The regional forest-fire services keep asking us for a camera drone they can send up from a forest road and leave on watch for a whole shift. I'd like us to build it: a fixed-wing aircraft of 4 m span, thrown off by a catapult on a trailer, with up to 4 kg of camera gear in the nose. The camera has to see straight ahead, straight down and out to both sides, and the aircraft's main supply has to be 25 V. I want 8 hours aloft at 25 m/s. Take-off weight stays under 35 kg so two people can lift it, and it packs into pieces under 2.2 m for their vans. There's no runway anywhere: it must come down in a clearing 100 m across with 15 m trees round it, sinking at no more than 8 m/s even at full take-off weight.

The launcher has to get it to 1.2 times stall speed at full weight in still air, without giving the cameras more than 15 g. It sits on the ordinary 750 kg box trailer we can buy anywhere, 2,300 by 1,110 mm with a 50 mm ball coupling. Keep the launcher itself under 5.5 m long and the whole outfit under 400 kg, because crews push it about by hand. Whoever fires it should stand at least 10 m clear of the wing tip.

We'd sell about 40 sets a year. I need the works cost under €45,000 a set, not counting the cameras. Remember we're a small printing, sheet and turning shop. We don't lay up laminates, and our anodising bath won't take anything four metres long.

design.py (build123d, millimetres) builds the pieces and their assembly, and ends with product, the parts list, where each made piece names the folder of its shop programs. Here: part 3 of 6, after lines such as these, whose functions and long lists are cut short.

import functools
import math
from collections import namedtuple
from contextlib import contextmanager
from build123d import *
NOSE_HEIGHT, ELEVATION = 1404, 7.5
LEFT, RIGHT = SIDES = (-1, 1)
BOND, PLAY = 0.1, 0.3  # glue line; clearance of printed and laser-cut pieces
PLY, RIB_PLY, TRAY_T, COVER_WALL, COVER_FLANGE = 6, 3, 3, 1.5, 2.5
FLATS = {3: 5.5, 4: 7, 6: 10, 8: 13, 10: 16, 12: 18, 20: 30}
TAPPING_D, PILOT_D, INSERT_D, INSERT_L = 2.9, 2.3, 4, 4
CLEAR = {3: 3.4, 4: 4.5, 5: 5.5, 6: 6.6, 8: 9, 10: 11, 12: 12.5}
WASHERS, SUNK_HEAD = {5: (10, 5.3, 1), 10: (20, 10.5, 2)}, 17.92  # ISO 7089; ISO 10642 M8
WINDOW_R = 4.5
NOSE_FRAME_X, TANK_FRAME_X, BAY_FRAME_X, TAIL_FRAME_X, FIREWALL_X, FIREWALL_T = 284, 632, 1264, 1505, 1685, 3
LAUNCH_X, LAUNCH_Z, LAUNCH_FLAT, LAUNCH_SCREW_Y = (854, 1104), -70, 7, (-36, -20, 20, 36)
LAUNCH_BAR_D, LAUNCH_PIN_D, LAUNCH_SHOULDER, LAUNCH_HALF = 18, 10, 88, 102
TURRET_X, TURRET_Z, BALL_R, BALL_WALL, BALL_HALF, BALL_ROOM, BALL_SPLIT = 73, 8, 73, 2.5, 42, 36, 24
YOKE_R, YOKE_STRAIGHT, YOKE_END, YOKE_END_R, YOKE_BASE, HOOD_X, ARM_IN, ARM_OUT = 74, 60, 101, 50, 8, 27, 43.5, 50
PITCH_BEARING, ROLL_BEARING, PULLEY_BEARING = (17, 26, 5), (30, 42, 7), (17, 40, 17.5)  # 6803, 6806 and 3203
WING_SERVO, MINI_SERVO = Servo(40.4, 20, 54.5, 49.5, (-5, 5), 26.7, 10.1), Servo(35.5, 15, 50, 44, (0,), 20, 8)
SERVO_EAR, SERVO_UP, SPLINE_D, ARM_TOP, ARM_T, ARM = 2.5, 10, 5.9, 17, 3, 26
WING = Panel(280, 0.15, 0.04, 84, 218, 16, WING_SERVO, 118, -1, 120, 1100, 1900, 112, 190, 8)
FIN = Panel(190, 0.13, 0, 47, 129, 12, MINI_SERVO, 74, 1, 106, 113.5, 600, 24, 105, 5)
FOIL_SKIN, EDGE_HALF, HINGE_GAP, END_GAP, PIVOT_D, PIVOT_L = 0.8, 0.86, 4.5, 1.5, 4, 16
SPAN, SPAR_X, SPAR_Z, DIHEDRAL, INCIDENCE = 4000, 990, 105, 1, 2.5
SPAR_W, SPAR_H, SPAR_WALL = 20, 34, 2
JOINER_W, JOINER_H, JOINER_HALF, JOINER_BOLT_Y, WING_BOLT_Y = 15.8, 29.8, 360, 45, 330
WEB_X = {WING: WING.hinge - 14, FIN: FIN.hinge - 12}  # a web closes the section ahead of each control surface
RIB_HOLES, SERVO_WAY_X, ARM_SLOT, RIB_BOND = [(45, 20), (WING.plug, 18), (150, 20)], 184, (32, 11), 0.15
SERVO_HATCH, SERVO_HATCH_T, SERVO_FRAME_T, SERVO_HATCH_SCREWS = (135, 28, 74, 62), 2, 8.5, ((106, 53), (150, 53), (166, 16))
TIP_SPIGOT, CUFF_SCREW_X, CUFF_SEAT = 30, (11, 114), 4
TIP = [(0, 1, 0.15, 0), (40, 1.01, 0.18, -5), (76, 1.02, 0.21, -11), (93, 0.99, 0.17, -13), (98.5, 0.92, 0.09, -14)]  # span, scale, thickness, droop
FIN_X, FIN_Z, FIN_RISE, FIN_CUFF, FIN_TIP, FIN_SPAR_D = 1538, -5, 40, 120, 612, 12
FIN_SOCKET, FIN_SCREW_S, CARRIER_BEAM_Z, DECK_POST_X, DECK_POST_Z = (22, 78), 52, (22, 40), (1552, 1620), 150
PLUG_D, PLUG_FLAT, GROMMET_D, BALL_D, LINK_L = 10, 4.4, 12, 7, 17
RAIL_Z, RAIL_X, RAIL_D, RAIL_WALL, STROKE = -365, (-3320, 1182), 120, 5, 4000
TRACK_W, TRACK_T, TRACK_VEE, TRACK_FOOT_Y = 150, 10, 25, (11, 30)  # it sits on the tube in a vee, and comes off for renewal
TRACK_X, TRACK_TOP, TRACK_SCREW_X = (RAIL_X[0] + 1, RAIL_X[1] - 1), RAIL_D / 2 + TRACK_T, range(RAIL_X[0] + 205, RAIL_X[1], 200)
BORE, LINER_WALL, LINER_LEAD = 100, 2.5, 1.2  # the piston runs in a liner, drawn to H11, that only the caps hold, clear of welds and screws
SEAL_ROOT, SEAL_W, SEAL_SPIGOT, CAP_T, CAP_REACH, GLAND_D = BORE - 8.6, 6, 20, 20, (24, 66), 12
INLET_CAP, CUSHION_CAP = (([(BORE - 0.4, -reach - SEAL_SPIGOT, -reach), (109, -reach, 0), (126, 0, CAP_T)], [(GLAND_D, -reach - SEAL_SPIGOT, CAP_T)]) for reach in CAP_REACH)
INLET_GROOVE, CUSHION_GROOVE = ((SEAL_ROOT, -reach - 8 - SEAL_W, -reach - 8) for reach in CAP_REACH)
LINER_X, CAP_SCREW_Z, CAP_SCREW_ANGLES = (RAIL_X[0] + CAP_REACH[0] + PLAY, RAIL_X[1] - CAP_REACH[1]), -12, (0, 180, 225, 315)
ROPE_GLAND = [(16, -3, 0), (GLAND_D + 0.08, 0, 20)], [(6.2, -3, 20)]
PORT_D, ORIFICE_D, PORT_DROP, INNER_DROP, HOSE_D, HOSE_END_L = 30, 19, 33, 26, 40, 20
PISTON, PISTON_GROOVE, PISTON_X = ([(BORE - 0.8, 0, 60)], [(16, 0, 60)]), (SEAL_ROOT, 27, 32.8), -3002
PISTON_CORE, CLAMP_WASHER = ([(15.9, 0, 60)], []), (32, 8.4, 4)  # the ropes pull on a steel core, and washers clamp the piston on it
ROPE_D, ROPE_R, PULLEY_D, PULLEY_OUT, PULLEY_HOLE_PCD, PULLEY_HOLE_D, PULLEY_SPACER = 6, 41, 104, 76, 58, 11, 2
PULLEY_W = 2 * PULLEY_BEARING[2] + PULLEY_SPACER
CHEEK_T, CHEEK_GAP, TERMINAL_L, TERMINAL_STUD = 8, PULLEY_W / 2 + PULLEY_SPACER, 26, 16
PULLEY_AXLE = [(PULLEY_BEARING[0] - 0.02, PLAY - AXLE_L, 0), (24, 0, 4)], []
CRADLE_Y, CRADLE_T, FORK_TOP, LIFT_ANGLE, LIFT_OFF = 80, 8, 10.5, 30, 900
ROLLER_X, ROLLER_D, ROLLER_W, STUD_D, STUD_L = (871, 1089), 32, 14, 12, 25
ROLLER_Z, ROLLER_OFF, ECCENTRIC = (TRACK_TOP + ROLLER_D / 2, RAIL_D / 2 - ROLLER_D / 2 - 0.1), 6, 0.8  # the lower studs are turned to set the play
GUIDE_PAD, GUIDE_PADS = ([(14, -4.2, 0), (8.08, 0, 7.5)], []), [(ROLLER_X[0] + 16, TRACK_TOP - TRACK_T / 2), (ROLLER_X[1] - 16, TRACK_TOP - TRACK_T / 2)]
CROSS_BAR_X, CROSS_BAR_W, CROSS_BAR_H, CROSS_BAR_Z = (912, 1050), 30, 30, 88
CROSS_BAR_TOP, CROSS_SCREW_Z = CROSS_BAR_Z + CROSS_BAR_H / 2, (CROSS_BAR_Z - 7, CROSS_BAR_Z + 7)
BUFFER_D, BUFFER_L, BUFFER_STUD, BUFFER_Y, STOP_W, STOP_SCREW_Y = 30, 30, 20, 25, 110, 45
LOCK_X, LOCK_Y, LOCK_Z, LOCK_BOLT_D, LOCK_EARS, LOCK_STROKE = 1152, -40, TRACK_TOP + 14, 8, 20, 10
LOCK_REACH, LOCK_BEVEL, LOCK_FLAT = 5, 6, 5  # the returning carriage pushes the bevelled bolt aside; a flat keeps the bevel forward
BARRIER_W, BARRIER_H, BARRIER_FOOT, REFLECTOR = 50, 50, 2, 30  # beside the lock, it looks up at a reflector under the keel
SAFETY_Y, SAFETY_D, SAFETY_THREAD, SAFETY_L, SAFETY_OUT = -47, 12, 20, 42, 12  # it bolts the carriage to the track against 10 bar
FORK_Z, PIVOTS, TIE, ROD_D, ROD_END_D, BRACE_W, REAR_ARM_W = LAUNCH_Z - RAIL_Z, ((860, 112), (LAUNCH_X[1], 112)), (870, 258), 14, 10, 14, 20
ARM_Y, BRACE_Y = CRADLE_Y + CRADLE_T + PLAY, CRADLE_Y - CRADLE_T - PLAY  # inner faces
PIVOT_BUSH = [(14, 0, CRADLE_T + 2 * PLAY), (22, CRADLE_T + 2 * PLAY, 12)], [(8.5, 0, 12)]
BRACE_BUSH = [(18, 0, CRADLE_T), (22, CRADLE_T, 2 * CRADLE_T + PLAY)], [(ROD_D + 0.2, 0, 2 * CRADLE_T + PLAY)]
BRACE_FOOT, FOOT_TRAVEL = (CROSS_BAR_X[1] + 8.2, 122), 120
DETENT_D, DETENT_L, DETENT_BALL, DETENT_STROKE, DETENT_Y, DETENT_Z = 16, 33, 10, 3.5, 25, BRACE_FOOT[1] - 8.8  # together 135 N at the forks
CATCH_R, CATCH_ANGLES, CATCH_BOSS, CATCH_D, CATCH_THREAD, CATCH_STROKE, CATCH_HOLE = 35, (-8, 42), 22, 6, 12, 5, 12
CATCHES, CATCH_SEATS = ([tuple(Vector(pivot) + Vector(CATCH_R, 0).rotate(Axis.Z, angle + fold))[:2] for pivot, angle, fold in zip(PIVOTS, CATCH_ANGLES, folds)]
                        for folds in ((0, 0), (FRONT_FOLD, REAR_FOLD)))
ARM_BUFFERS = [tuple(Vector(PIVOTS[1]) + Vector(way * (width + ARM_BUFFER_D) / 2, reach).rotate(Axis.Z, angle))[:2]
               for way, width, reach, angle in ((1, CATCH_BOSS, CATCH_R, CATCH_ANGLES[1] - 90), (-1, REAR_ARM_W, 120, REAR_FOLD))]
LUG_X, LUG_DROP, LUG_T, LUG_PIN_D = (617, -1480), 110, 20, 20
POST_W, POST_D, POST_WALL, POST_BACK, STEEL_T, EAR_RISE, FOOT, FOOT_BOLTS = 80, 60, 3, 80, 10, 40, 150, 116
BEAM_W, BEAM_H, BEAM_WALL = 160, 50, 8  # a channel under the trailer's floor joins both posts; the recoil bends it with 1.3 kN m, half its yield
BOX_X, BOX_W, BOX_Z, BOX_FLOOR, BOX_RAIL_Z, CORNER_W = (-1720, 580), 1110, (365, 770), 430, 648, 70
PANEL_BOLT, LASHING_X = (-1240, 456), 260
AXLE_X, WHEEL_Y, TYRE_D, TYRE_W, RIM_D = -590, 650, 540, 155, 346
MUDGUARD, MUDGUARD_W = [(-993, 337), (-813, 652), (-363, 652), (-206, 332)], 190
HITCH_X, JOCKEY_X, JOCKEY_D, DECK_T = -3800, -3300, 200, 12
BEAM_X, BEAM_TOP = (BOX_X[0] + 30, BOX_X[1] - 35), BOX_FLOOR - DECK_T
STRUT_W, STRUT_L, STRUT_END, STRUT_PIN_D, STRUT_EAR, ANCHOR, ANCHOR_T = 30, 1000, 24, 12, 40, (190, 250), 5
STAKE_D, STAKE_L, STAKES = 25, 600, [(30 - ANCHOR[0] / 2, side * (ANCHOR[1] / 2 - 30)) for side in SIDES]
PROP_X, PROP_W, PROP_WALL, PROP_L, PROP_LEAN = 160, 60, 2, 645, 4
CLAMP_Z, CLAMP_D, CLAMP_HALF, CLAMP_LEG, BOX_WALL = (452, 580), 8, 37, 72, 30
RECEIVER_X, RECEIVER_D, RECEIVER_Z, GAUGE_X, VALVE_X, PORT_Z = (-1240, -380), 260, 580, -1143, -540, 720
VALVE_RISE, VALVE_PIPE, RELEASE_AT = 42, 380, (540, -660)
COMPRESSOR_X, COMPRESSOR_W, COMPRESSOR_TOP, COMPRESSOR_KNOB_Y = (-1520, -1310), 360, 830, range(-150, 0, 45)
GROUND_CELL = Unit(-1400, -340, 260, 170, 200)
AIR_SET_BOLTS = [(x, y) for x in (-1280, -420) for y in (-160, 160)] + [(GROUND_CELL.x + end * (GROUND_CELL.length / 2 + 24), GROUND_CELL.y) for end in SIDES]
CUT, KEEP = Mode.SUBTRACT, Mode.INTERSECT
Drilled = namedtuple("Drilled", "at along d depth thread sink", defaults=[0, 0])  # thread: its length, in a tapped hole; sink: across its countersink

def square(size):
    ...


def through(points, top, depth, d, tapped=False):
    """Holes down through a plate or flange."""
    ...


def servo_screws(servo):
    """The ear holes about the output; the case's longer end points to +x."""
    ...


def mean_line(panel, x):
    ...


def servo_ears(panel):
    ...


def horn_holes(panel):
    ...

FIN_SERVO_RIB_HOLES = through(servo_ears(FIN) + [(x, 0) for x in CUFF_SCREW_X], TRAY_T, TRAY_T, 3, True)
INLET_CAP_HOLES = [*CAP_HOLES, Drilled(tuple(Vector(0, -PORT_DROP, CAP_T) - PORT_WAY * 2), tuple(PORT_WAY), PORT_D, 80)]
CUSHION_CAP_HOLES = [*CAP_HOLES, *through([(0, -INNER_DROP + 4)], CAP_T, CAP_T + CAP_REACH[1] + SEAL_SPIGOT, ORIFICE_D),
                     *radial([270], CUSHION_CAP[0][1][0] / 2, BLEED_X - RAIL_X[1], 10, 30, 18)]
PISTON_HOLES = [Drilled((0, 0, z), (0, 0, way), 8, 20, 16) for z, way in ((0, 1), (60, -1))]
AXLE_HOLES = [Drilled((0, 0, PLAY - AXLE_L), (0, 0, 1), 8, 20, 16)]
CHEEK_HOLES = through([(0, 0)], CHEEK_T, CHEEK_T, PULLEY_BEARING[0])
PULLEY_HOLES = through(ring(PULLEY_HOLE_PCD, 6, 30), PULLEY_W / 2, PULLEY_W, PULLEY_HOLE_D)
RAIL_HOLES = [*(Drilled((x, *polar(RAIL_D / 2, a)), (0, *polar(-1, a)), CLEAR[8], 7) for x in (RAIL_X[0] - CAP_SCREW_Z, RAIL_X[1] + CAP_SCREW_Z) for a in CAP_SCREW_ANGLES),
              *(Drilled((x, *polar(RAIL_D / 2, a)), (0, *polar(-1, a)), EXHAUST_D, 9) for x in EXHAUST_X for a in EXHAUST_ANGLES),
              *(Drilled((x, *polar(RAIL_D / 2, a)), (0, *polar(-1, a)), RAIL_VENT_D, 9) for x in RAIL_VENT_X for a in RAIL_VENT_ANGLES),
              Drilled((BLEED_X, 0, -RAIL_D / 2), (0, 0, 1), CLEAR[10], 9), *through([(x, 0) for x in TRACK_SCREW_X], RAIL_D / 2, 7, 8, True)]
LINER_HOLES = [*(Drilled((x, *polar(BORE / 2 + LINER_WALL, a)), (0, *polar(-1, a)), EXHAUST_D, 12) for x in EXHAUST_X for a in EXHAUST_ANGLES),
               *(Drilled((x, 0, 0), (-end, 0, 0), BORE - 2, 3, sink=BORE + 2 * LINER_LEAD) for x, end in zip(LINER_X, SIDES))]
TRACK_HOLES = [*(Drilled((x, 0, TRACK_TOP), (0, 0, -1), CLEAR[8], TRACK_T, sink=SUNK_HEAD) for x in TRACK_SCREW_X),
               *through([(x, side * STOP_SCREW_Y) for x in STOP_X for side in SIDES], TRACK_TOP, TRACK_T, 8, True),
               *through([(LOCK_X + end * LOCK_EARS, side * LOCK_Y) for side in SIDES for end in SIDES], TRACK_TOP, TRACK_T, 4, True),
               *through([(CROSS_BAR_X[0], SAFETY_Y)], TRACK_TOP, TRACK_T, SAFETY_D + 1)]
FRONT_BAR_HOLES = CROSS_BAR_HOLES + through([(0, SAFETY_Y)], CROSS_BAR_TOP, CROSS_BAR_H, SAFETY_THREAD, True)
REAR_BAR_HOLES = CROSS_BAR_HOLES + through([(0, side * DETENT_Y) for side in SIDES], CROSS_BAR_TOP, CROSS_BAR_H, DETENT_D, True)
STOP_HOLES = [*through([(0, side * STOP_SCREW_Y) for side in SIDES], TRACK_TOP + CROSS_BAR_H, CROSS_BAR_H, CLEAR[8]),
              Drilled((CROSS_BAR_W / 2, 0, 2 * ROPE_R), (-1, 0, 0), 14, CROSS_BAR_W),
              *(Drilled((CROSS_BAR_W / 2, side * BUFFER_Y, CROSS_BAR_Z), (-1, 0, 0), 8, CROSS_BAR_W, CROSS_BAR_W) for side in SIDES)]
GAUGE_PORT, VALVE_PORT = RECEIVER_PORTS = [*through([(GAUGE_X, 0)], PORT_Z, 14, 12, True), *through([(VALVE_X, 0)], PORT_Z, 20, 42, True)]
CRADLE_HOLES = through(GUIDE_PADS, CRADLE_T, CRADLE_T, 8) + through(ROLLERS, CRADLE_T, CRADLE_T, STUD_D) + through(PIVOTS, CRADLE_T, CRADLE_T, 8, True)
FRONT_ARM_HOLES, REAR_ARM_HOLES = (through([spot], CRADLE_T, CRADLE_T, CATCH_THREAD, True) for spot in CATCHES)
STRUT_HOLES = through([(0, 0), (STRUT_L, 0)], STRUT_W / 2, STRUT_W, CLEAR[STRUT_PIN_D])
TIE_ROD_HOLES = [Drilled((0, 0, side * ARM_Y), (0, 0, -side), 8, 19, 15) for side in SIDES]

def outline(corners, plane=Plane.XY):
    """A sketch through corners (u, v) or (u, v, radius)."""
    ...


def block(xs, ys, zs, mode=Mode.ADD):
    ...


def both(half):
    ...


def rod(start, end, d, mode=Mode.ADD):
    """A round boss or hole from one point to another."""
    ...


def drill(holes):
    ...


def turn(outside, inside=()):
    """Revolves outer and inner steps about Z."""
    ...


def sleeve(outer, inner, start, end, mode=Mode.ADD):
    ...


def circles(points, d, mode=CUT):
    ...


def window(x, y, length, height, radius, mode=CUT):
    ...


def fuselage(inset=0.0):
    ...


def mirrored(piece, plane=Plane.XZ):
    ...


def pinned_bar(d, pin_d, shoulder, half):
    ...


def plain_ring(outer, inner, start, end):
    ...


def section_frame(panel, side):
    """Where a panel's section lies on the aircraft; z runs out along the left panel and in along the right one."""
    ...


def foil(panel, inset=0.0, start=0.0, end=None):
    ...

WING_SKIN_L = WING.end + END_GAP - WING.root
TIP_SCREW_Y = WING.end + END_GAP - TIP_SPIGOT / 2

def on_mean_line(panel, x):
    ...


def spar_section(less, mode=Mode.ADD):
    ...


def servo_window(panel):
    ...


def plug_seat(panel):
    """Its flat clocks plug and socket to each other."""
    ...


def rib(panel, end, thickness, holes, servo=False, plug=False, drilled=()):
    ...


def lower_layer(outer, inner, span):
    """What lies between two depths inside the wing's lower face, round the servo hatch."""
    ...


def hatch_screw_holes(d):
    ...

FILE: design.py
@functools.cache
def make_left_servo_hatch():
    x, span, length, width = SERVO_HATCH
    level, middle = mean_line(WING, WING.servo_x), WING.servo_x + WING_SERVO.length / 2 - WING_SERVO.axis
    with BuildPart() as hatch:
        with BuildSketch(Plane.XZ):
            window(x, span + 1, length - 2 * PLAY, width - 2 - 2 * PLAY, WINDOW_R, Mode.ADD)
            window(WING.servo_x, 0, ARM_SLOT[0], 2 * ARM_SLOT[1], 2)
        extrude(amount=30, both=True)
        add(lower_layer(0, SERVO_HATCH_T, (-10, span + width)), mode=KEEP)
        with BuildSketch(Plane.XY.offset(ARM_TOP)):
            window(middle, level - 7, WING_SERVO.ears + 3, 40, 2, Mode.ADD)
            add(foil(WING, SERVO_HATCH_T / 2), mode=KEEP)
            servo_window(WING)
            circles(servo_ears(WING), PILOT_D)
        extrude(amount=7)
        hatch_screw_holes(CLEAR[3])
    return hatch.part


def make_right_servo_hatch():
    return mirrored(make_left_servo_hatch(), Plane.XY)


@functools.cache
def make_left_servo_frame():
    """An angle inside the lower skin, with a ledge for the hatch."""
    x, span, length, width = SERVO_HATCH
    rear, outer = x + length / 2, span + width / 2
    with BuildPart() as frame:
        add(lower_layer(FOIL_SKIN + RIB_BOND, SERVO_FRAME_T / 2, (-END_GAP, outer + 8)))
        block((0, rear + PLAY), both(30), (-10, outer + PLAY), CUT)
        add(lower_layer(SERVO_HATCH_T, SERVO_FRAME_T, (-END_GAP, outer + 3)))
        block((0, rear - 11), both(30), (-10, outer - 11), CUT)
        hatch_screw_holes(PILOT_D)
    return frame.part


def make_right_servo_frame():
    return mirrored(make_left_servo_frame(), Plane.XY)


def make_fin_rib():
    return rib(FIN, WEB_X[FIN], RIB_PLY, [(FIN.plug, 10), (80, 12)])


def make_fin_servo_rib():
    return rib(FIN, WEB_X[FIN], TRAY_T, [(FIN.plug, GROMMET_D)], servo=True, drilled=FIN_SERVO_RIB_HOLES)


def surface_rib(panel):
    with BuildPart() as web:
        with BuildSketch():
            add(foil(panel, FOIL_SKIN + RIB_BOND, panel.hinge + 3, panel.chord - 10))
            circles([on_mean_line(panel, panel.hinge)], panel.tube + BOND)
        extrude(amount=RIB_PLY)
    return web.part


def make_aileron_rib():
    return surface_rib(WING)


def make_ruddervator_rib():
    return surface_rib(FIN)


def horn(panel):
    """The end rib of a control surface, with its horn."""
    x, y = on_mean_line(panel, panel.hinge)
    tip = y + panel.horn * (ARM + 5)
    with BuildPart() as plate:
        with BuildSketch():
            add(foil(panel, 0, x, panel.chord - 4))
            circles([(x, y)], panel.tube + 6, Mode.ADD)
            add(outline([(x + 1, y), (x + 20, y), (x + 4, tip, 4), (x - 6, tip, 4), (x + 1, y + panel.horn * 12)]))
            circles([(x, y)], panel.tube + BOND)
        extrude(amount=ARM_T)
        drill(horn_holes(panel))
    return plate.part


def make_aileron_horn():
    return horn(WING)


def make_ruddervator_horn():
    return horn(FIN)


def bush_steps(panel):
    return [(panel.tube - 0.5, 0.2 - END_GAP, 0), (panel.tube - 1.91, 0, 12)], [(PIVOT_D + 0.1, 0.2 - END_GAP, 12)]


def pivot_bush(panel):
    with BuildPart() as bush:
        turn(*bush_steps(panel))
    return bush.part


def make_aileron_bush():
    return pivot_bush(WING)


def make_ruddervator_bush():
    return pivot_bush(FIN)


def nose_tube(panel):
    return plain_ring(panel.tube, panel.tube - 2, 0, panel.end - panel.start)

def make_fin_spar():
    with BuildPart() as tube:
        sleeve(FIN_SPAR_D, FIN_SPAR_D - 3, FIN_SOCKET[0], FIN.end + END_GAP)
        rod((0, -FIN_SPAR_D, FIN_SCREW_S), (0, FIN_SPAR_D, FIN_SCREW_S), 4.1, CUT)
    return tube.part


def make_wing_spar():
    with BuildPart() as tube:
        with BuildSketch(Plane.XY.offset(WING.root)):
            Rectangle(SPAR_W, SPAR_H)
            Rectangle(SPAR_W - 2 * SPAR_WALL, SPAR_H - 2 * SPAR_WALL, mode=CUT)
        extrude(amount=WING_SKIN_L)
        for span, d in ((WING_BOLT_Y, CLEAR[6]), (TIP_SCREW_Y, CLEAR[3])):
            rod((0, -SPAR_H, span), (0, 0, span), d, CUT)
    return tube.part


def joiner_point(span, up):
    """A point of the joiner, seen from behind."""
    return (span * math.cos(math.radians(DIHEDRAL)) - math.copysign(1, span) * up * math.sin(math.radians(DIHEDRAL)) * bool(span),
            abs(span) * math.sin(math.radians(DIHEDRAL)) + up)


JOINER = [joiner_point(span * JOINER_HALF, up * JOINER_H / 2) for span, up in ((-1, -1), (0, -1), (1, -1), (1, 1), (0, 1), (-1, 1))]
JOINER_HOLES = through([(side * JOINER_BOLT_Y, 0) for side in SIDES], JOINER_W, JOINER_W, CLEAR[6])
JOINER_THREADS = [Drilled((*joiner_point(side * WING_BOLT_Y, -JOINER_H / 2), JOINER_W / 2), (*polar(1, 90 + side * DIHEDRAL), 0), 6, 24, 20) for side in SIDES]


def make_wing_joiner():
    with BuildPart() as bar:
        extrude(outline(JOINER), JOINER_W)
        drill(JOINER_HOLES + JOINER_THREADS)
    return bar.part


def tip_body(inset, rows):
    with BuildPart() as body:
        loft([Pos((1 - size) * WING.spar, droop, z) * foil(WING._replace(chord=WING.chord * size, thick=thick), inset, 0, WING.chord * size - 12 * inset)
              for z, size, thick, droop in rows])
    return body.part


@functools.cache
def make_left_wing_tip():
    pivot = on_mean_line(WING, WING.hinge)
    with BuildPart() as room:
        add(tip_body(1.8, [(-1, *TIP[0][1:]), *TIP[1:-1]]))
        block((WING.spar - 9, WING.spar + 9), both(60), (-2, 4), CUT)
        block((WING.hinge - 5, WING.hinge + 5), both(60), (-2, 10), CUT)
    with BuildPart() as tip:
        add(tip_body(0, TIP))
        add(room.part, mode=CUT)
        with BuildSketch():
            spar_section(SPAR_WALL + BOND)
        extrude(amount=-TIP_SPIGOT)
        with Locations(Location((*on_mean_line(WING, WING.spar), -TIP_SPIGOT / 2), (0, 0, INCIDENCE))):
            rod((0, -SPAR_H / 2, 0), (0, -4, 0), PILOT_D, CUT)
        rod((*pivot, 0), (*pivot, PLY), PIVOT_D + 0.05, CUT)
    return tip.part


def make_right_wing_tip():
    return mirrored(make_left_wing_tip(), Plane.XY)


def make_fin_tip():
    height = FIN_TIP - FIN.end - END_GAP
    with BuildPart() as tip:
        loft([foil(FIN), Pos(0.3, 0, 0.6 * height) * foil(FIN._replace(chord=FIN.chord - 0.6, thick=0.115)),
              Pos(2, 0, height) * foil(FIN._replace(chord=FIN.chord - 3, thick=0.06))])
        rod((FIN.spar, 0, -20), (FIN.spar, 0, 0), FIN_SPAR_D - 3 - 2 * BOND)
        rod((FIN.hinge, 0, 0), (FIN.hinge, 0, PLY), PIVOT_D + 0.05, CUT)
    return tip.part


def make_left_fin_cuff():
    height = FIN_CUFF - FIN.root
    with BuildPart() as cuff:
        extrude(foil(FIN), height)
        block((FIN.hinge - 10, FIN.chord), both(20), (PLY, height), CUT)
        block((FIN.servo_x - 13, FIN.servo_x + 13), (-8, 20), (PLY, height), CUT)  # the servo's arm swings here
        for x in CUFF_SCREW_X:  # posts up to the servo rib
            top = (x, 0, FIN.start + ARM_TOP - FIN.root)
            rod((x, 0, 0), top, 7.5)
            rod((x, 0, 0), top, CLEAR[3], CUT)
            rod((x, 0, 0), (x, 0, CUFF_SEAT), 6.2, CUT)
        for x, d in ((FIN.spar, FIN_SPAR_D + 0.2), (FIN.dowel, FIN.dowel_d), (FIN.hinge, PIVOT_D)):
            rod((x, 0, 0), (x, 0, height), d + BOND, CUT)
        extrude(plug_seat(FIN), height, mode=CUT)
    return cuff.part


def make_right_fin_cuff():
    return mirrored(make_left_fin_cuff(), Plane.XY)


PITOT_AT = (WING.root - 10, 2)  # along the span, above the chord


def root_fairing(panel, pitot=False):
    """The stub between the fuselage and the root of a left panel."""
    with BuildPart() as stub:
        extrude(Pos(0, 0, 20) * foil(panel), panel.root - 20)
        extrude(Pos(0, 0, 20) * foil(panel, 2, 12, panel.chord - 30), panel.root - 20 - PLY, mode=CUT)
        with BuildSketch():
            if panel is WING:
                spar_section(SPAR_WALL - PLAY)
            else:
                circles([(panel.spar, 0)], FIN_SPAR_D + PLAY, Mode.ADD)
            add(plug_seat(panel))
            circles([on_mean_line(panel, panel.dowel)], panel.dowel_d + 0.2, Mode.ADD)
        extrude(amount=panel.root, mode=CUT)
        if pitot:
            rod((-5, PITOT_AT[1], PITOT_AT[0]), (14, PITOT_AT[1], PITOT_AT[0]), 6 + BOND, CUT)
    with BuildPart() as fairing:
        add(section_frame(panel, LEFT) * stub.part)
        add(fuselage(-BOND), mode=CUT)
    return fairing.part


def make_left_wing_fairing():
    return root_fairing(WING)


def make_right_wing_fairing():
    return mirrored(root_fairing(WING, pitot=True))


def make_left_fin_fairing():
    return root_fairing(FIN)


def make_right_fin_fairing():
    return mirrored(root_fairing(FIN))


def make_fin_carrier():
    """An open frame, bonded to the tail frame, for both fin spars and the tail deck. The units below are unplugged through it and slide out aft."""
    front, (inner, outer), (low, high) = TAIL_FRAME_X + PLY - FIN_X, FIN_SOCKET, CARRIER_BEAM_Z
    with BuildPart() as arm:
        block((front, FIN.spar), both(3), (outer - 16, outer - 4))
        block((front, front + 3), both(12), (outer - 28, outer - 4))
        rod((FIN.spar, 0, inner - 4), (FIN.spar, 0, outer), FIN_SPAR_D + 6)
        rod((FIN.spar, -15, FIN_SCREW_S), (FIN.spar, 10, FIN_SCREW_S), 11)
        rod((FIN.spar, 0, inner), (FIN.spar, 0, outer), FIN_SPAR_D + 0.2, CUT)
        rod((FIN.spar, -15, FIN_SCREW_S), (FIN.spar, 10, FIN_SCREW_S), 4.2, CUT)
        rod((FIN.spar, -15, FIN_SCREW_S), (FIN.spar, -8, FIN_SCREW_S), 5, CUT)
    left = section_frame(FIN, LEFT) * arm.part
    with BuildPart() as carrier:
        block((FIN_X + front, DECK_POST_X[1]), both(3), CARRIER_BEAM_Z)
        block((FIN_X + front, FIN_X + front + 3), both(14), (low - 12, high + 12))
        extrude(outline([(-19, 1), (19, 1), (12, 16), (22, 26), (4, high - 1), (-4, high - 1), (-22, 26), (-12, 16)], Plane.YZ.offset(FIN_X + FIN.spar)), 5, both=True)
        add([left, mirrored(left)])
        for x in DECK_POST_X:
            rod((x, 0, low), (x, 0, DECK_POST_Z), 10)
            rod((x, 0, DECK_POST_Z - 6), (x, 0, DECK_POST_Z), INSERT_D, CUT)
    return carrier.part


def make_root_plug():
    with BuildPart() as plug:
        turn([(6, -5, 0), (PLUG_D, 0, 10)])
        block((PLUG_FLAT, PLUG_D), both(PLUG_D), (0, 10), CUT)
    return plug.part


def make_root_socket():
    """Its insert floats in the shell, and the funnel leads the plug in."""
    with BuildPart() as socket:
        turn([(PLUG_D, -8, 0)])
        revolve(outline([(0, -5.5), (3.05, -5.5), (3.05, -1.7), (4, 0), (0, 0)], Plane.XZ), Axis.Z, mode=CUT)
        block((PLUG_FLAT, PLUG_D), both(PLUG_D), (-8, 0), CUT)
    return socket.part


def servo_case(servo):
    middle = servo.length / 2 - servo.axis
    with BuildPart() as case:
        with BuildSketch(Plane.XY.offset(-servo.down)):
            window(middle, 0, servo.length, servo.width, 1, Mode.ADD)
        extrude(amount=servo.down + SERVO_UP)
        with BuildSketch():
            window(middle, 0, servo.ears, servo.width, 1.5, Mode.ADD)
            circles(servo_screws(servo), CLEAR[3])
        extrude(amount=SERVO_EAR)
        rod((0, 0, SERVO_UP), (0, 0, SERVO_UP + 1.6), 13)
        rod((0, 0, SERVO_UP - 6), (0, 0, SERVO_UP + 1.6), SPLINE_D + 0.1, CUT)
    return case.part


def servo_output(arm=True):
    with BuildPart() as output:
        rod((0, 0, SERVO_UP - 6), (0, 0, ARM_TOP), SPLINE_D)
        if arm:
            rod((0, 0, SERVO_UP + 2), (0, 0, ARM_TOP), 10)
            with BuildSketch(Plane.XY.offset(ARM_TOP)):
                SlotCenterPoint((ARM / 2, 0), (ARM, 0), 8)
                circles([(ARM, 0)], 3)
            extrude(amount=-ARM_T)
    return output.part


def make_link_ball():
    with BuildPart() as ball:
        Sphere(BALL_D / 2)
        rod((0, 0, -BALL_D / 2), (0, 0, BALL_D / 2), 4.6)
        rod((0, 0, -BALL_D), (0, 0, BALL_D), 3.1, CUT)
    return ball.part


def make_link_socket():
    with BuildPart() as socket:
        rod((0, 0, -1.8), (0, 0, 1.8), BALL_D + 2.5)
        rod((4, 0, 0), (LINK_L, 0, 0), 5.4)
        Sphere(BALL_D / 2 + 0.04, mode=CUT)
        rod((6, 0, 0), (LINK_L, 0, 0), 3, CUT)
    return socket.part


def pushrod_length(panel):
    return panel.hinge - panel.servo_x - 15


# ---------------------------------------------------------------- launcher

AIR = Location((0, 0, NOSE_HEIGHT), (0, ELEVATION, 0))
RAIL = AIR * Pos(0, 0, RAIL_Z)
LUG_PINS = [(RAIL * Pos(x, 0, -LUG_DROP)).position for x in LUG_X]
POST_L = [pin.Z - EAR_RISE - BOX_FLOOR - 2 * STEEL_T for pin in LUG_PINS]


def make_rail_tube():
    with BuildPart() as tube:
        rod((RAIL_X[0], 0, 0), (RAIL_X[1], 0, 0), RAIL_D)
        rod((RAIL_X[0], 0, 0), (RAIL_X[1], 0, 0), RAIL_D - 2 * RAIL_WALL, CUT)
        drill(RAIL_HOLES)
    return tube.part


def make_cylinder_liner():
    with BuildPart() as liner:
        rod((LINER_X[0], 0, 0), (LINER_X[1], 0, 0), BORE + 2 * LINER_WALL)
        rod((LINER_X[0], 0, 0), (LINER_X[1], 0, 0), BORE, CUT)
        drill(LINER_HOLES)
    return liner.part


def track_section():
    slope = math.radians(TRACK_VEE)
    vee = [(y, RAIL_D / 2 / math.cos(slope) - y * math.tan(slope)) for y in TRACK_FOOT_Y]
    right = [*vee, (TRACK_FOOT_Y[1], RAIL_D / 2), (TRACK_W / 2, RAIL_D / 2), (TRACK_W / 2, TRACK_TOP)]
    return right + [(-y, z) for y, z in reversed(right)]


def make_track():
    with BuildPart() as track:
        extrude(outline(track_section(), Plane.YZ.offset(TRACK_X[0])), TRACK_X[1] - TRACK_X[0])
        drill(TRACK_HOLES)
    return track.part


def make_rail_lug():
    top = LUG_DROP - RAIL_D / 2
    with BuildPart() as lug:
        with BuildSketch():
            add(outline([(-66, top), (-26, -28, 20), (30, -28, 20), (44, top)]))
            circles([(0, 0)], LUG_PIN_D + 0.4)
        extrude(amount=LUG_T)
    return lug.part


def end_cap(steps, groove, holes):
    """Its O-ring passes the tube's screw holes untouched, and seals in the liner."""
    with BuildPart() as cap:
        turn(*steps)
        sleeve(RAIL_D, *groove, CUT)
        drill(holes)
    return cap.part


def make_inlet_cap():
    return end_cap(INLET_CAP, INLET_GROOVE, INLET_CAP_HOLES)


def make_cushion_cap():
    return end_cap(CUSHION_CAP, CUSHION_GROOVE, CUSHION_CAP_HOLES)


def make_piston():
    with BuildPart() as piston:
        turn(*PISTON)
        sleeve(RAIL_D, *PISTON_GROOVE, CUT)
    return piston.part


def make_piston_core():
    with BuildPart() as core:
        turn(*PISTON_CORE)
        drill(PISTON_HOLES)
    return core.part


def make_clamp_washer():
    outer, inner, thickness = CLAMP_WASHER
    return plain_ring(outer, inner, 0, thickness)


def make_rope_gland():
    """The coated rope runs in its long, close bore; the air presses its flange on the cap."""
    with BuildPart() as gland:
        turn(*ROPE_GLAND)
    return gland.part


def make_pulley_axle():
    with BuildPart() as axle:
        turn(*PULLEY_AXLE)
        drill(AXLE_HOLES)
    return axle.part


def make_o_ring():
    with BuildPart() as seal:
        Torus(BORE / 2 - 2.1, 2.5)
    return seal.part


def make_pulley_cheek():
    reach = PULLEY_OUT - CAP_T
    with BuildPart() as cheek:
        with BuildSketch():
            add(outline([(-reach, 10), (-reach, -46), (19, -15, 14), (19, 20, 14)]))
        extrude(amount=CHEEK_T)
        drill(CHEEK_HOLES)
    return cheek.part


PULLEY_SEAT = PULLEY_BEARING[1] - 0.01
PULLEY = ([(PULLEY_D, *both(PULLEY_W / 2))],
          [(PULLEY_SEAT, -PULLEY_W / 2, -PULLEY_SPACER / 2), (35, *both(PULLEY_SPACER / 2)), (PULLEY_SEAT, PULLEY_SPACER / 2, PULLEY_W / 2)])
PULLEY_GROOVE = (2 * ROPE_R - ROPE_D, *both(3.5))


def make_pulley():
    with BuildPart() as pulley:
        turn(*PULLEY)
        sleeve(PULLEY_D + 2, *PULLEY_GROOVE, CUT)
        drill(PULLEY_HOLES)
    return pulley.part


def make_cradle_side():
    (fore, aft), low, top = ROLLER_X, ROLLER_Z[1] - 20, BRACE_FOOT[1] + 15
    (x, z), ear = ARM_BUFFERS[0], PIVOTS[0][1] + CATCH_R + CATCH_D
    gaps = [corner for at in (945, 1015) for corner in ((at - 15, 72, 4), (at - 11, 96, 6), (at + 11, 96, 6), (at + 15, 72, 4))]
    with BuildPart() as side:
        with BuildSketch():
            add(outline([(fore - 24, low, 16), (fore + 22, low, 16), (fore + 30, 72, 8), *gaps, (aft - 30, 72, 8), (aft - 22, low, 16),
                         (aft + 24, low, 16), (aft + 34, 70, 8), (LOCK_X + 14, 70, 6), (LOCK_X + 14, 98, 6), (x + 11, z + 8, 10),
                         (x - 16, ear, 25), (aft - 17, ear, 14), (aft - 30, top, 8), (fore + 40, top, 20), (fore + 2, ear + 6, 25), (fore - 27, ear + 6, 12)]))
            with Locations((BRACE_FOOT[0] - (FOOT_TRAVEL + PLAY) / 2, BRACE_FOOT[1])):
                SlotCenterToCenter(FOOT_TRAVEL, ROD_END_D + PLAY, mode=CUT)
            circles(CATCH_SEATS, CATCH_HOLE)
            circles([(x, z) for x in CROSS_BAR_X for z in CROSS_SCREW_Z] + ARM_BUFFERS, CLEAR[6])
            circles([(LOCK_X, LOCK_Z)], LOCK_BOLT_D + 1.5)
        extrude(amount=CRADLE_T)
        drill(CRADLE_HOLES)
    return side.part


def cradle_arm(x, pivot, edge, catch, holes=()):
    """Its fork is open forward and upward, so the aircraft lifts out when the carriage brakes."""
    fork = [(x + 16, FORK_Z + FORK_TOP, 9), (x - 4, FORK_Z + FORK_TOP, 1), (x - 4, FORK_Z + 2)]
    with BuildPart() as arm:
        with BuildSketch():
            add(outline(fork + edge))
            circles([pivot], 28, Mode.ADD)
            SlotCenterPoint((Vector(pivot) + Vector(catch[0].at[:2])) / 2, pivot, CATCH_BOSS)
            circles([pivot], PIVOT_BUSH[0][0][0] + PLAY)
            with Locations(Location((x, FORK_Z), 180 - LIFT_ANGLE)):
                SlotCenterPoint((20, 0), (40 - PLAY / 2, 0), LAUNCH_PIN_D + PLAY, mode=CUT)
            for hole in holes:
                circles([hole], 8.4)
        extrude(amount=CRADLE_T)
        drill(catch)
    return arm.part


def make_front_arm():
    x, (u, v) = LAUNCH_X[0], PIVOTS[0]
    edge = [(x - 16, FORK_Z + 2), (x - 16, FORK_Z - 14, 4), (u - 12, FORK_Z - 40, 20), (u - 12, v), (u + 12, v), (TIE[0] + 17, TIE[1], 30)]
    return cradle_arm(x, PIVOTS[0], edge, FRONT_ARM_HOLES, [TIE])


def make_rear_arm():
    (x, z), half = PIVOTS[1], REAR_ARM_W / 2
    return cradle_arm(x, PIVOTS[1], [(x - half, FORK_Z + 2), (x - half, z), (x + half, z), (x + half, FORK_Z - 24, 10), (x + 16, FORK_Z - 12, 4)], REAR_ARM_HOLES)


def make_pivot_bush():
    with BuildPart() as bush:
        turn(*PIVOT_BUSH)
    return bush.part


def make_brace_bush():
    with BuildPart() as bush:
        turn(*BRACE_BUSH)
    return bush.part


def make_tie_rod():
    with BuildPart() as tie:
        rod((0, 0, -ARM_Y), (0, 0, ARM_Y), ROD_D)
        drill(TIE_ROD_HOLES)
    return tie.part


FOOT_ROD = pinned_bar(ROD_D, ROD_END_D, BRACE_Y, CRADLE_Y + CRADLE_T - 1)


def make_foot_rod():
    with BuildPart() as foot:
        turn(*FOOT_ROD)
    return foot.part


PLUNGER_TOP = DETENT_BALL / 2 - DETENT_STROKE


def make_plunger_sleeve():
    with BuildPart() as body:
        turn([(DETENT_D, PLUNGER_TOP - DETENT_L, PLUNGER_TOP)])
        rod((0, 0, -DETENT_BALL / 2 - DETENT_STROKE), (0, 0, PLUNGER_TOP), DETENT_BALL + 0.06, CUT)
    return body.part


def make_plunger_ball():
    with BuildPart() as ball:
        Sphere(DETENT_BALL / 2)
    return ball.part


def make_catch_sleeve():
    with BuildPart() as body:
        turn([(CATCH_THREAD, -CRADLE_T, 0), (15, 0, 16)], [(CATCH_D + 0.06, -CRADLE_T, 16)])
        rod((0, 0, 10 - CATCH_STROKE), (0, 0, 12), CATCH_D + 3.1, CUT)
    return body.part


def make_catch_pin():
    with BuildPart() as pin:
        turn([(CATCH_D, -CRADLE_T - PLAY, 16 + CATCH_STROKE), (16, 16 + CATCH_STROKE, 27)])
        rod((0, 0, 10), (0, 0, 12), CATCH_D + 3)
    return pin.part


def roller_stud(throw=0.0):
    inner = -ROLLER_OFF - ROLLER_W - 0.1
    with BuildPart() as stud:
        turn([(20, 0.1 - ROLLER_OFF, 0), (STUD_D, 0, STUD_L)])
        rod((throw, 0, inner), (throw, 0, 0.1 - ROLLER_OFF), 14)
        rod((throw, 0, inner - 2), (throw, 0, inner), 20)
    return stud.part


def make_safety_sleeve():
    with BuildPart() as body:
        turn([(SAFETY_THREAD, -CROSS_BAR_H, 0), (25, 0, 6)], [(SAFETY_D + 0.06, -CROSS_BAR_H, 6)])
        rod((0, 0, -SAFETY_OUT - 4), (0, 0, 0), SAFETY_D + 3.1, CUT)
    return body.part


def make_safety_pin():
    with BuildPart() as pin:
        rod((0, 0, -SAFETY_L), (0, 0, 6), SAFETY_D)
        rod((0, 0, -SAFETY_OUT - 4), (0, 0, -SAFETY_OUT), SAFETY_D + 3)
        turn([(18, 6, 14), (30, 14, 20)])
    return pin.part


def make_guide_pad():
    with BuildPart() as pad:
        turn(*GUIDE_PAD)
    return pad.part


def make_cradle_brace():
    with BuildPart() as brace:
        with BuildSketch():
            SlotCenterPoint((Vector(TIE) + Vector(BRACE_FOOT)) / 2, TIE, BRACE_W)
            for eye, d in ((TIE, BRACE_BUSH[0][0][0]), (BRACE_FOOT, ROD_END_D)):
                circles([eye], d + 13, Mode.ADD)
                circles([eye], d + 0.2)
        extrude(amount=CRADLE_T)
    return brace.part


def cross_bar(holes):
    with BuildPart() as bar:
        block(both(CROSS_BAR_W / 2), both(CRADLE_Y), (CROSS_BAR_TOP - CROSS_BAR_H, CROSS_BAR_TOP))
        drill(holes)
    return bar.part


def make_front_cross_bar():
    return cross_bar(FRONT_BAR_HOLES)


def make_rear_cross_bar():
    return cross_bar(REAR_BAR_HOLES)


def make_stop_block():
    with BuildPart() as stop:
        block(both(CROSS_BAR_W / 2), both(STOP_W / 2), (TRACK_TOP, TRACK_TOP + CROSS_BAR_H))
        drill(STOP_HOLES)
    return stop.part


def stepped(*steps):
    """A bought round part: (diameter, from, to) along its axis."""
    with BuildPart() as piece:
        turn(steps)
    return piece.part


def make_lock_solenoid():
    with BuildPart() as case:
        block(both(14), both(26), both(14))
        block(both(LOCK_EARS + 5), both(8), (-14, -12))
        rod((0, -26, 0), (0, 10 + LOCK_STROKE, 0), LOCK_BOLT_D + 0.1, CUT)
        rod((0, 0, 0), (0, 10 + LOCK_STROKE, 0), 12.1, CUT)
        block(both(6), (0, 10 + LOCK_STROKE), (LOCK_FLAT + 0.05, 14))
        drill(through([(x, 0) for x in both(LOCK_EARS)], -12, 2, CLEAR[4]))
    return case.part


def make_lock_bolt():
    tip, half = -CRADLE_Y - LOCK_REACH - LOCK_Y, LOCK_BOLT_D / 2
    with BuildPart() as bolt:
        rod((0, tip, 0), (0, 0, 0), LOCK_BOLT_D)
        rod((0, 0, 0), (0, 10, 0), 12)
        block(both(6), (0, 10), (LOCK_FLAT, 6), CUT)
        extrude(outline([(-half, tip), (half - PLAY, tip), (-half, tip + LOCK_BEVEL)]), half, both=True, mode=CUT)
    return bolt.part


def make_light_barrier():
    with BuildPart() as barrier:
        block(both(9), both(BARRIER_W / 2), (0, BARRIER_H))
        rod((0, 0, BARRIER_H - 1), (0, 0, BARRIER_H), 14, CUT)
        block(both(LOCK_EARS + 5), both(8), (0, BARRIER_FOOT))
        drill(through([(x, 0) for x in both(LOCK_EARS)], BARRIER_FOOT, BARRIER_FOOT, CLEAR[4]))
    return barrier.part


def post(length):
    with BuildPart() as tube:
        with BuildSketch():
            Rectangle(POST_W, POST_D)
            Rectangle(POST_W - 2 * POST_WALL, POST_D - 2 * POST_WALL, mode=CUT)
        extrude(amount=length)
    return tube.part


def make_pedestal_post():
    return post(POST_L[0])


def make_strut_post():
    return post(POST_L[1])


def make_post_foot():
    with BuildPart() as foot:
        with BuildSketch():
            RectangleRounded(FOOT, FOOT, 10)
            circles(square(FOOT_BOLTS) + [(0, 0)], CLEAR[10])
        extrude(amount=STEEL_T)
    return foot.part


def make_post_head():
    with BuildPart() as head:
        with BuildSketch():
            window(POST_BACK / 2, 0, POST_BACK + POST_W + 16, POST_D + 20, 6, Mode.ADD)
        extrude(amount=STEEL_T)
    return head.part


def make_post_ear():
    with BuildPart() as ear:
        with BuildSketch():
            add(outline([(-38, -EAR_RISE), (40, -EAR_RISE), (30, 26, 20), (-30, 26, 20)]))
            circles([(0, 0)], LUG_PIN_D + 0.4)
        extrude(amount=STEEL_T)
    return ear.part


def make_base_beam():
    with BuildPart() as beam:
        block(BEAM_X, both(BEAM_W / 2), (0, BEAM_H))
        block(BEAM_X, both(BEAM_W / 2 - BEAM_WALL), (BEAM_WALL, BEAM_H), CUT)
        drill(BEAM_HOLES)
    return beam.part


def strut_ear(rise):
    with BuildPart() as ear:
        with BuildSketch():
            add(outline([(-20 - rise / 2, -rise), (20 + rise / 2, -rise), (16, 20, 12), (-16, 20, 12)]))
            circles([(0, 0)], CLEAR[STRUT_PIN_D])
        extrude(amount=STEEL_T)
    return ear.part


def make_beam_ear():
    return strut_ear(2 * STRUT_EAR)


def make_anchor_ear():
    return strut_ear(STRUT_EAR)


def make_recoil_strut():
    with BuildPart() as strut:
        block((-STRUT_END, STRUT_L + STRUT_END), both(STRUT_W / 2), both(STRUT_W / 2))
        block((-STRUT_END, STRUT_L + STRUT_END), both(STRUT_W / 2 - POST_WALL), both(STRUT_W / 2 - POST_WALL), CUT)
        drill(STRUT_HOLES)
    return strut.part


def make_anchor_plate():
    with BuildPart() as plate:
        with BuildSketch():
            RectangleRounded(*ANCHOR, 15)
            circles(STAKES, STAKE_D + 1)
        extrude(amount=ANCHOR_T)
    return plate.part


def make_ground_stake():
    with BuildPart() as stake:
        turn([(STAKE_D, 0, STAKE_L), (40, STAKE_L, STAKE_L + 10)])  # its point is left off
    return stake.part


def make_trailer_prop():
    with BuildPart() as prop:
        with BuildSketch(Plane.XY.offset(-10)):
            Rectangle(PROP_W, PROP_W)
            Rectangle(PROP_W - 2 * PROP_WALL, PROP_W - 2 * PROP_WALL, mode=CUT)
        extrude(amount=PROP_L + 10)
        split(bisect_by=Plane.XY.rotated((0, PROP_LEAN, 0)))
    return prop.part


def make_prop_clamp():
    with BuildPart() as clamp:
        with BuildLine():
            FilletPolyline((-CLAMP_HALF, -CLAMP_LEG), (-CLAMP_HALF, (PROP_W + CLAMP_D) / 2), (CLAMP_HALF, (PROP_W + CLAMP_D) / 2), (CLAMP_HALF, -CLAMP_LEG), radius=7)
        with BuildSketch(Plane.XZ.offset(CLAMP_LEG)):
            circles([(-CLAMP_HALF, 0)], CLAMP_D, Mode.ADD)
        sweep()
    return clamp.part


# ---------------------------------------------------------------- trailer and air set, as bought

def prop_frame(side):
    return Pos(PROP_X, side * (BOX_W + PROP_W) / 2, 0) * Rot(0, -PROP_LEAN, 0)


POST_BOLTS = [(pin.X - POST_BACK + x, y) for pin in LUG_PINS for x, y in square(FOOT_BOLTS)]
BEAM_HOLES = through(POST_BOLTS, BEAM_WALL, BEAM_WALL, CLEAR[10])
CLAMP_HOLES = [Drilled((prop_frame(side) * Pos(x, -side * (PROP_W / 2 + BOX_WALL), z)).position, (0, side, 0), CLEAR[CLAMP_D], BOX_WALL)
               for side in SIDES for z in CLAMP_Z for x in both(CLAMP_HALF)]

def make_trailer_box():
    (front, rear), (low, top), half = BOX_X, BOX_Z, BOX_W / 2
    with BuildPart() as box:
        block((front, rear - 10), both(half), BOX_Z)
        block((front + 25, rear - 30), both(half - BOX_WALL), BOX_Z, CUT)
        for side in SIDES:
            block((front, rear - 10), (side * 230, side * 270), (low, BEAM_TOP))  # bearers of the floor
            for xs in ((front + CORNER_W, PROP_X - 65), (PROP_X - 10, rear - CORNER_W)):  # panels lie back between rails and posts
                block(xs, (side * (half - 18), side * half), (BOX_FLOOR, BOX_RAIL_Z), CUT)
            block((rear - CORNER_W, rear), (side * (half - 45), side * (half + 4)), (low - 95, top + 4))
            block((rear - 210, rear - CORNER_W), (side * half, side * (half + 10)), (top - 55, top - 38))  # tailgate catch
            rod((PANEL_BOLT[0], side * (half - 18), PANEL_BOLT[1]), (PANEL_BOLT[0], side * (half - 12), PANEL_BOLT[1]), 18)
            rod((LASHING_X, side * (half - 10), low), (LASHING_X, side * (half - 10), low - 40), 10)  # lashing peg
        block((rear - 30, rear - 14), both(half), (low - 85, low))  # lamp board
        block((AXLE_X - 35, AXLE_X + 35), both(half - 10), (TYRE_D / 2 - 35, TYRE_D / 2 + 35))
        for side in SIDES:
            block((AXLE_X - 90, AXLE_X + 90), (side * (half - 28), side * (half - 2)), (TYRE_D / 2, low))
        rod((AXLE_X, -WHEEL_Y - 30, TYRE_D / 2), (AXLE_X, WHEEL_Y + 30, TYRE_D / 2), 50)
        block((HITCH_X + 60, front + 10), both(35), (low, BOX_FLOOR))  # drawbar
        with Locations((HITCH_X + 30, 0, BOX_FLOOR - 30)):  # coupling for a 50 mm ball
            Sphere(42)
            Sphere(25, mode=CUT)
        rod((HITCH_X + 30, 0, low - 20), (HITCH_X + 30, 0, BOX_FLOOR - 30), 48, CUT)
        rod((JOCKEY_X, 55, JOCKEY_D / 2 - 20), (JOCKEY_X, 55, top - 80), 48)
        rod((JOCKEY_X, -25, JOCKEY_D / 2), (JOCKEY_X, 55, JOCKEY_D / 2), 20)
        drill(CLAMP_HOLES)
    return box.part


def make_trailer_floor():
    with BuildPart() as floor:
        block((BOX_X[0] + 25, BOX_X[1] - 30), both(BOX_W / 2 - BOX_WALL), (BEAM_TOP, BOX_FLOOR))
        for side in SIDES:
            block((BOX_X[1] - CORNER_W, BOX_X[1]), (side * (BOX_W / 2 - 45), side * BOX_W / 2), (BEAM_TOP, BOX_FLOOR), CUT)
        drill(through(POST_BOLTS + AIR_SET_BOLTS, BOX_FLOOR, DECK_T, CLEAR[10]))  # drilled on fitting
    return floor.part


def make_tailgate():
    rear, half = BOX_X[1], BOX_W / 2 - 45
    with BuildPart() as gate:
        block((rear - 10, rear - 8), both(half), (BOX_FLOOR, BOX_Z[1]))
        for zs in ((BOX_FLOOR, 528), (690, BOX_Z[1])):
            block((rear - 10, rear + 2), both(half), zs)
    return gate.part


def make_mudguard():
    (x0, z0), (x1, z1), (x2, z2), (x3, z3) = MUDGUARD
    with BuildPart() as guard:
        for inset, half, mode in ((0, MUDGUARD_W / 2, Mode.ADD), (4, MUDGUARD_W / 2 - 3, CUT), (42, MUDGUARD_W / 2, CUT)):
            corners = [(x0 + 1.15 * inset, z3), (x1 + 0.6 * inset, z1 - inset, 50 - inset), (x2 - 0.6 * inset, z2 - inset, 50 - inset), (x3 - 1.15 * inset, z3)]
            extrude(outline(corners, Plane.XZ), half, both=True, mode=mode)
    return guard.part


def make_mud_flap():
    x, z = MUDGUARD[-1]
    with BuildPart() as flap:
        extrude(outline([(x - 5, z), (x, z), (x + 24, z - 160), (x + 19, z - 160)], Plane.XZ), MUDGUARD_W / 2, both=True)
    return flap.part


def make_tyre():
    bead, tread, half = RIM_D / 2 - 8, TYRE_D / 2, TYRE_W / 2
    with BuildPart() as tyre:
        revolve(outline([(bead, -58), (bead + 10, -58), (bead + 50, -half - 3, 50), (tread, -half + 8, 26), (tread, half - 8, 26),
                         (bead + 50, half + 3, 50), (bead + 10, 58), (bead, 58)], Plane.XZ), Axis.Z)
        for z in (-33, -13, 7, 27):
            sleeve(TYRE_D + 2, TYRE_D - 12, z, z + 6, CUT)
    return tyre.part


def make_rim():
    lip, bead = RIM_D / 2, RIM_D / 2 - 8
    with BuildPart() as rim:
        revolve(outline([(0, 30), (75, 30), (100, 44), (bead - 18, 24), (bead - 18, -58), (bead, -58),
                         (bead, 58), (lip, 58), (lip, 68), (bead - 6, 66), (bead - 14, 44), (bead - 22, 32),
                         (100, 56, 20), (72, 40), (30, 40), (26, 72, 8), (0, 72)], Plane.XZ), Axis.Z)
        with BuildSketch():
            with PolarLocations(126, 12):
                SlotOverall(30, 13, rotation=90)
        extrude(amount=70, mode=CUT)
        with BuildSketch(Plane.XY.offset(40)):  # wheel bolts
            with PolarLocations(54, 5):
                RegularPolygon(10, 6)
        extrude(amount=14)
    return rim.part


def lens(length, height, depth):
    with BuildPart() as lamp:
        with BuildSketch():
            RectangleRounded(length, height, 4)
        extrude(amount=depth)
    return lamp.part


def make_air_receiver():
    """The receiver and its compressor on one skid."""
    front, rear = RECEIVER_X
    with BuildPart() as receiver:
        rod((front, 0, RECEIVER_Z), (rear, 0, RECEIVER_Z), RECEIVER_D)
        fillet(receiver.edges().filter_by(GeomType.CIRCLE), 70)
        block((COMPRESSOR_X[0], rear), both(COMPRESSOR_W / 2), (BOX_FLOOR, BOX_FLOOR + STEEL_T))
        for x in (front + 150, rear - 150):
            block((x - 20, x + 20), both(80), (BOX_FLOOR, RECEIVER_Z - 60))
        block(COMPRESSOR_X, both(COMPRESSOR_W / 2), (BOX_FLOOR, COMPRESSOR_TOP))
        for y in COMPRESSOR_KNOB_Y:
            rod((COMPRESSOR_X[1], y, COMPRESSOR_TOP - 25), (COMPRESSOR_X[1] + 16, y, COMPRESSOR_TOP - 25), 22)
        for port in RECEIVER_PORTS:
            rod((port.at[0], 0, RECEIVER_Z), port.at, port.d + 11)
        drill(RECEIVER_PORTS + through(AIR_SET_BOLTS, BOX_FLOOR + STEEL_T, STEEL_T, CLEAR[10]))
    return receiver.part


def make_launcher_battery():
    x, y, length, width, height = GROUND_CELL
    with BuildPart() as case:
        block(both(length / 2), both(width / 2), (0, height))
        block(both(length / 2 + 40), both(30), (0, STEEL_T))
        drill(through([(u - x, v - y) for u, v in AIR_SET_BOLTS[-2:]], STEEL_T, STEEL_T, CLEAR[10]))
    return case.part


def make_pressure_gauge():
    with BuildPart() as gauge:
        rod((0, -13, 36), (0, 13, 36), 50)
        turn([(GAUGE_PORT.d, -10, 0), (16, 0, 20)])
    return gauge.part


def make_launch_valve():
    with BuildPart() as valve:
        block(both(48), both(30), (VALVE_RISE - 25, VALVE_RISE + 25))
        turn([(VALVE_PORT.d, -16, 0), (50, 0, VALVE_RISE - 25)])
        rod((-VALVE_PIPE, 0, VALVE_RISE), (0, 0, VALVE_RISE), HOSE_D)
    return valve.part


def make_release_switch():
    with BuildPart() as switch:
        block((0, 90), both(18), (0, 20))
        fillet(switch.edges().filter_by(Axis.Z), 6)
        for x, d, top in ((15, 14, 24), (42, 22, 30), (72, 24, 30)):  # key switch, the launch button's shroud, stop button
            rod((x, 0, 20), (x, 0, top), d)
        rod((42, 0, 22), (42, 0, 30), 18, CUT)
    return switch.part


# ---------------------------------------------------------------- standard parts

HEADS = {"ISO4762": {3: (5.5, 3), 4: (7, 4), 5: (8.5, 5), 6: (10, 6), 8: (13, 8)}, "ISO7380": {3: (5.7, 1.65), 4: (7.6, 2.2), 6: (10.5, 3.3), 8: (14, 4.4)},
         "ISO4017": {10: (16, 6.4), 12: (18, 7.5), 20: (30, 12.5)}, "TAPPING": {TAPPING_D: (5.5, 2.4)}}
NUT_HEIGHTS = {3: 2.4, 4: 3.2, 6: 5.2, 8: 6.8, 10: 8.4, 12: 10.8, 20: 18}
LOCK_NUT_HEIGHTS = {4: 5, 6: 7, 8: 9.2, 10: 11.4, 12: 14.4, 20: 24}


def make_screw(standard, d, length):
    head, height = HEADS[standard][d]
    with BuildPart() as screw:
        with BuildSketch():
            RegularPolygon(head / 2, 6, major_radius=False) if standard == "ISO4017" else Circle(head / 2)
        extrude(amount=height)
        if standard != "ISO4017":
            fillet(screw.edges().sort_by(Axis.Z)[-1], height * (0.1 if standard == "ISO4762" else 0.6))
            with BuildSketch(Plane.XY.offset(height)):
                RegularPolygon(0.38 * d, 6)
            extrude(amount=-0.55 * height, mode=CUT)
        rod((0, 0, -length), (0, 0, 0), d)
    return screw.part


def make_sunk_screw(d, length):
    with BuildPart() as screw:
        revolve(outline([(0, 0), (0, -length), (d / 2, -length), (d / 2, (d - SUNK_HEAD) / 2), (SUNK_HEAD / 2, 0)], Plane.XZ), Axis.Z)
        with BuildSketch():
            RegularPolygon(0.36 * d, 6)
        extrude(amount=-3, mode=CUT)
    return screw.part


def make_washer(d):
    outer, inner, thickness = WASHERS[d]
    return plain_ring(outer, inner, 0, thickness)


def make_nut(d, locking=False):
    with BuildPart() as nut:
        with BuildSketch():
            RegularPolygon(FLATS[d] / 2, 6, major_radius=False)
            Circle(d / 2, mode=CUT)
        extrude(amount=NUT_HEIGHTS[d])
        if locking:
            sleeve(0.9 * FLATS[d], d, NUT_HEIGHTS[d], LOCK_NUT_HEIGHTS[d])
    return nut.part


# ---------------------------------------------------------------- places, joints and order of assembly

PLACES, BODIES, JOINS, ORDER = {}, {"trailer": []}, [], [[]]
JOINTS, DRIVES, LOOPS, COUPLES, FOLLOWERS, CABLES = [], [], [], [], [], []
X, Y, Z = Vector(1, 0, 0), Vector(0, 1, 0), Vector(0, 0, 1)
AFT, SIDE_VIEW, FLIP = Plane.YZ.location, Plane.XZ.location, Rot(180, 0, 0)
TURRET = AIR * Pos(TURRET_X, 0, TURRET_Z)
ROLL, BALL = TURRET * Pos(YOKE_END, 0, 0) * AFT, TURRET * Rot(0, 0, 180)  # the ball looks along its own x
LIFT_WAY = Vector(-1, 0, 0).rotate(Axis.Y, LIFT_ANGLE)
TAPPING, LONG_TAPPING = "Tapping screw", "Long tapping screw"
STAKED = {f"stake {k + 1}": STAKE_L - ANCHOR_T for k in range(len(STAKES))}
HAND, SKINS = {LEFT: "left", RIGHT: "right"}, ["Left fuselage half-1", "Right fuselage half-1"]


def along(frame, way):
    return tuple((frame * Pos(way)).position - frame.position)


def facing(at, z, x=None):
    return Plane(origin=at, x_dir=x, z_dir=z).location


def copy(piece, at, body, **joins):
    """Places a copy on a body; joins name the copies that it is glued, welded or pressed to."""
    PLACES.setdefault(piece, []).append(at)
    name = f"{piece}-{len(PLACES[piece])}"
    BODIES.setdefault(body, []).append(name)
    JOINS.extend([name, other, kind] for kind, others in joins.items() for other in ([others] if isinstance(others, str) else others))
    return name


def put(copies, frame, way, travel):
    ORDER[-1].append({"put": copies, "from": along(frame, way), "travel": travel} if ORDER[-1] else {"put": copies})
    return copies


def fit(piece, at, body, way=Z, travel=40, **joins):
    """Places a copy and brings it in from a way in its own frame."""
    return put([copy(piece, at, body, **joins)], at, way, travel)[0]


def by_way_of(frame, *moves):
    """The last step's straight moves, from its place outward."""
    ORDER[-1][-1]["path"] = [along(frame, move) for move in moves]


def screws(piece, frame, points, z, body, travel=30):
    return put([copy(piece, frame * Pos(x, y, z), body) for x, y in points], frame, Z, travel)


@contextmanager
def group(name, frame, way, travel):
    """What is built aside and then goes in as one."""
    ORDER.append([])
    yield
    steps = ORDER.pop()
    put(["@" + name], frame, way, travel)
    ORDER[-1].insert(-1, {"group": name, "steps": steps})


def joint(name, on, frame, axis, kind="hinge", moves=None, **words):
    JOINTS.append({"name": name, "type": kind, "on": on, "moves": moves or name, "at": tuple(frame.position), "axis": along(frame, axis), **words})


def drive(name, by, rated, peak, speed):
    DRIVES.append({"joint": name, "by": by, "rated": rated, "peak": peak, "speed": speed})


def bearing(name, at, housing, shaft, way, travel, seat):
    return put([copy(name + " outer ring", at, housing, press=seat), copy(name + " inner ring", at, shaft)], at, way, travel)
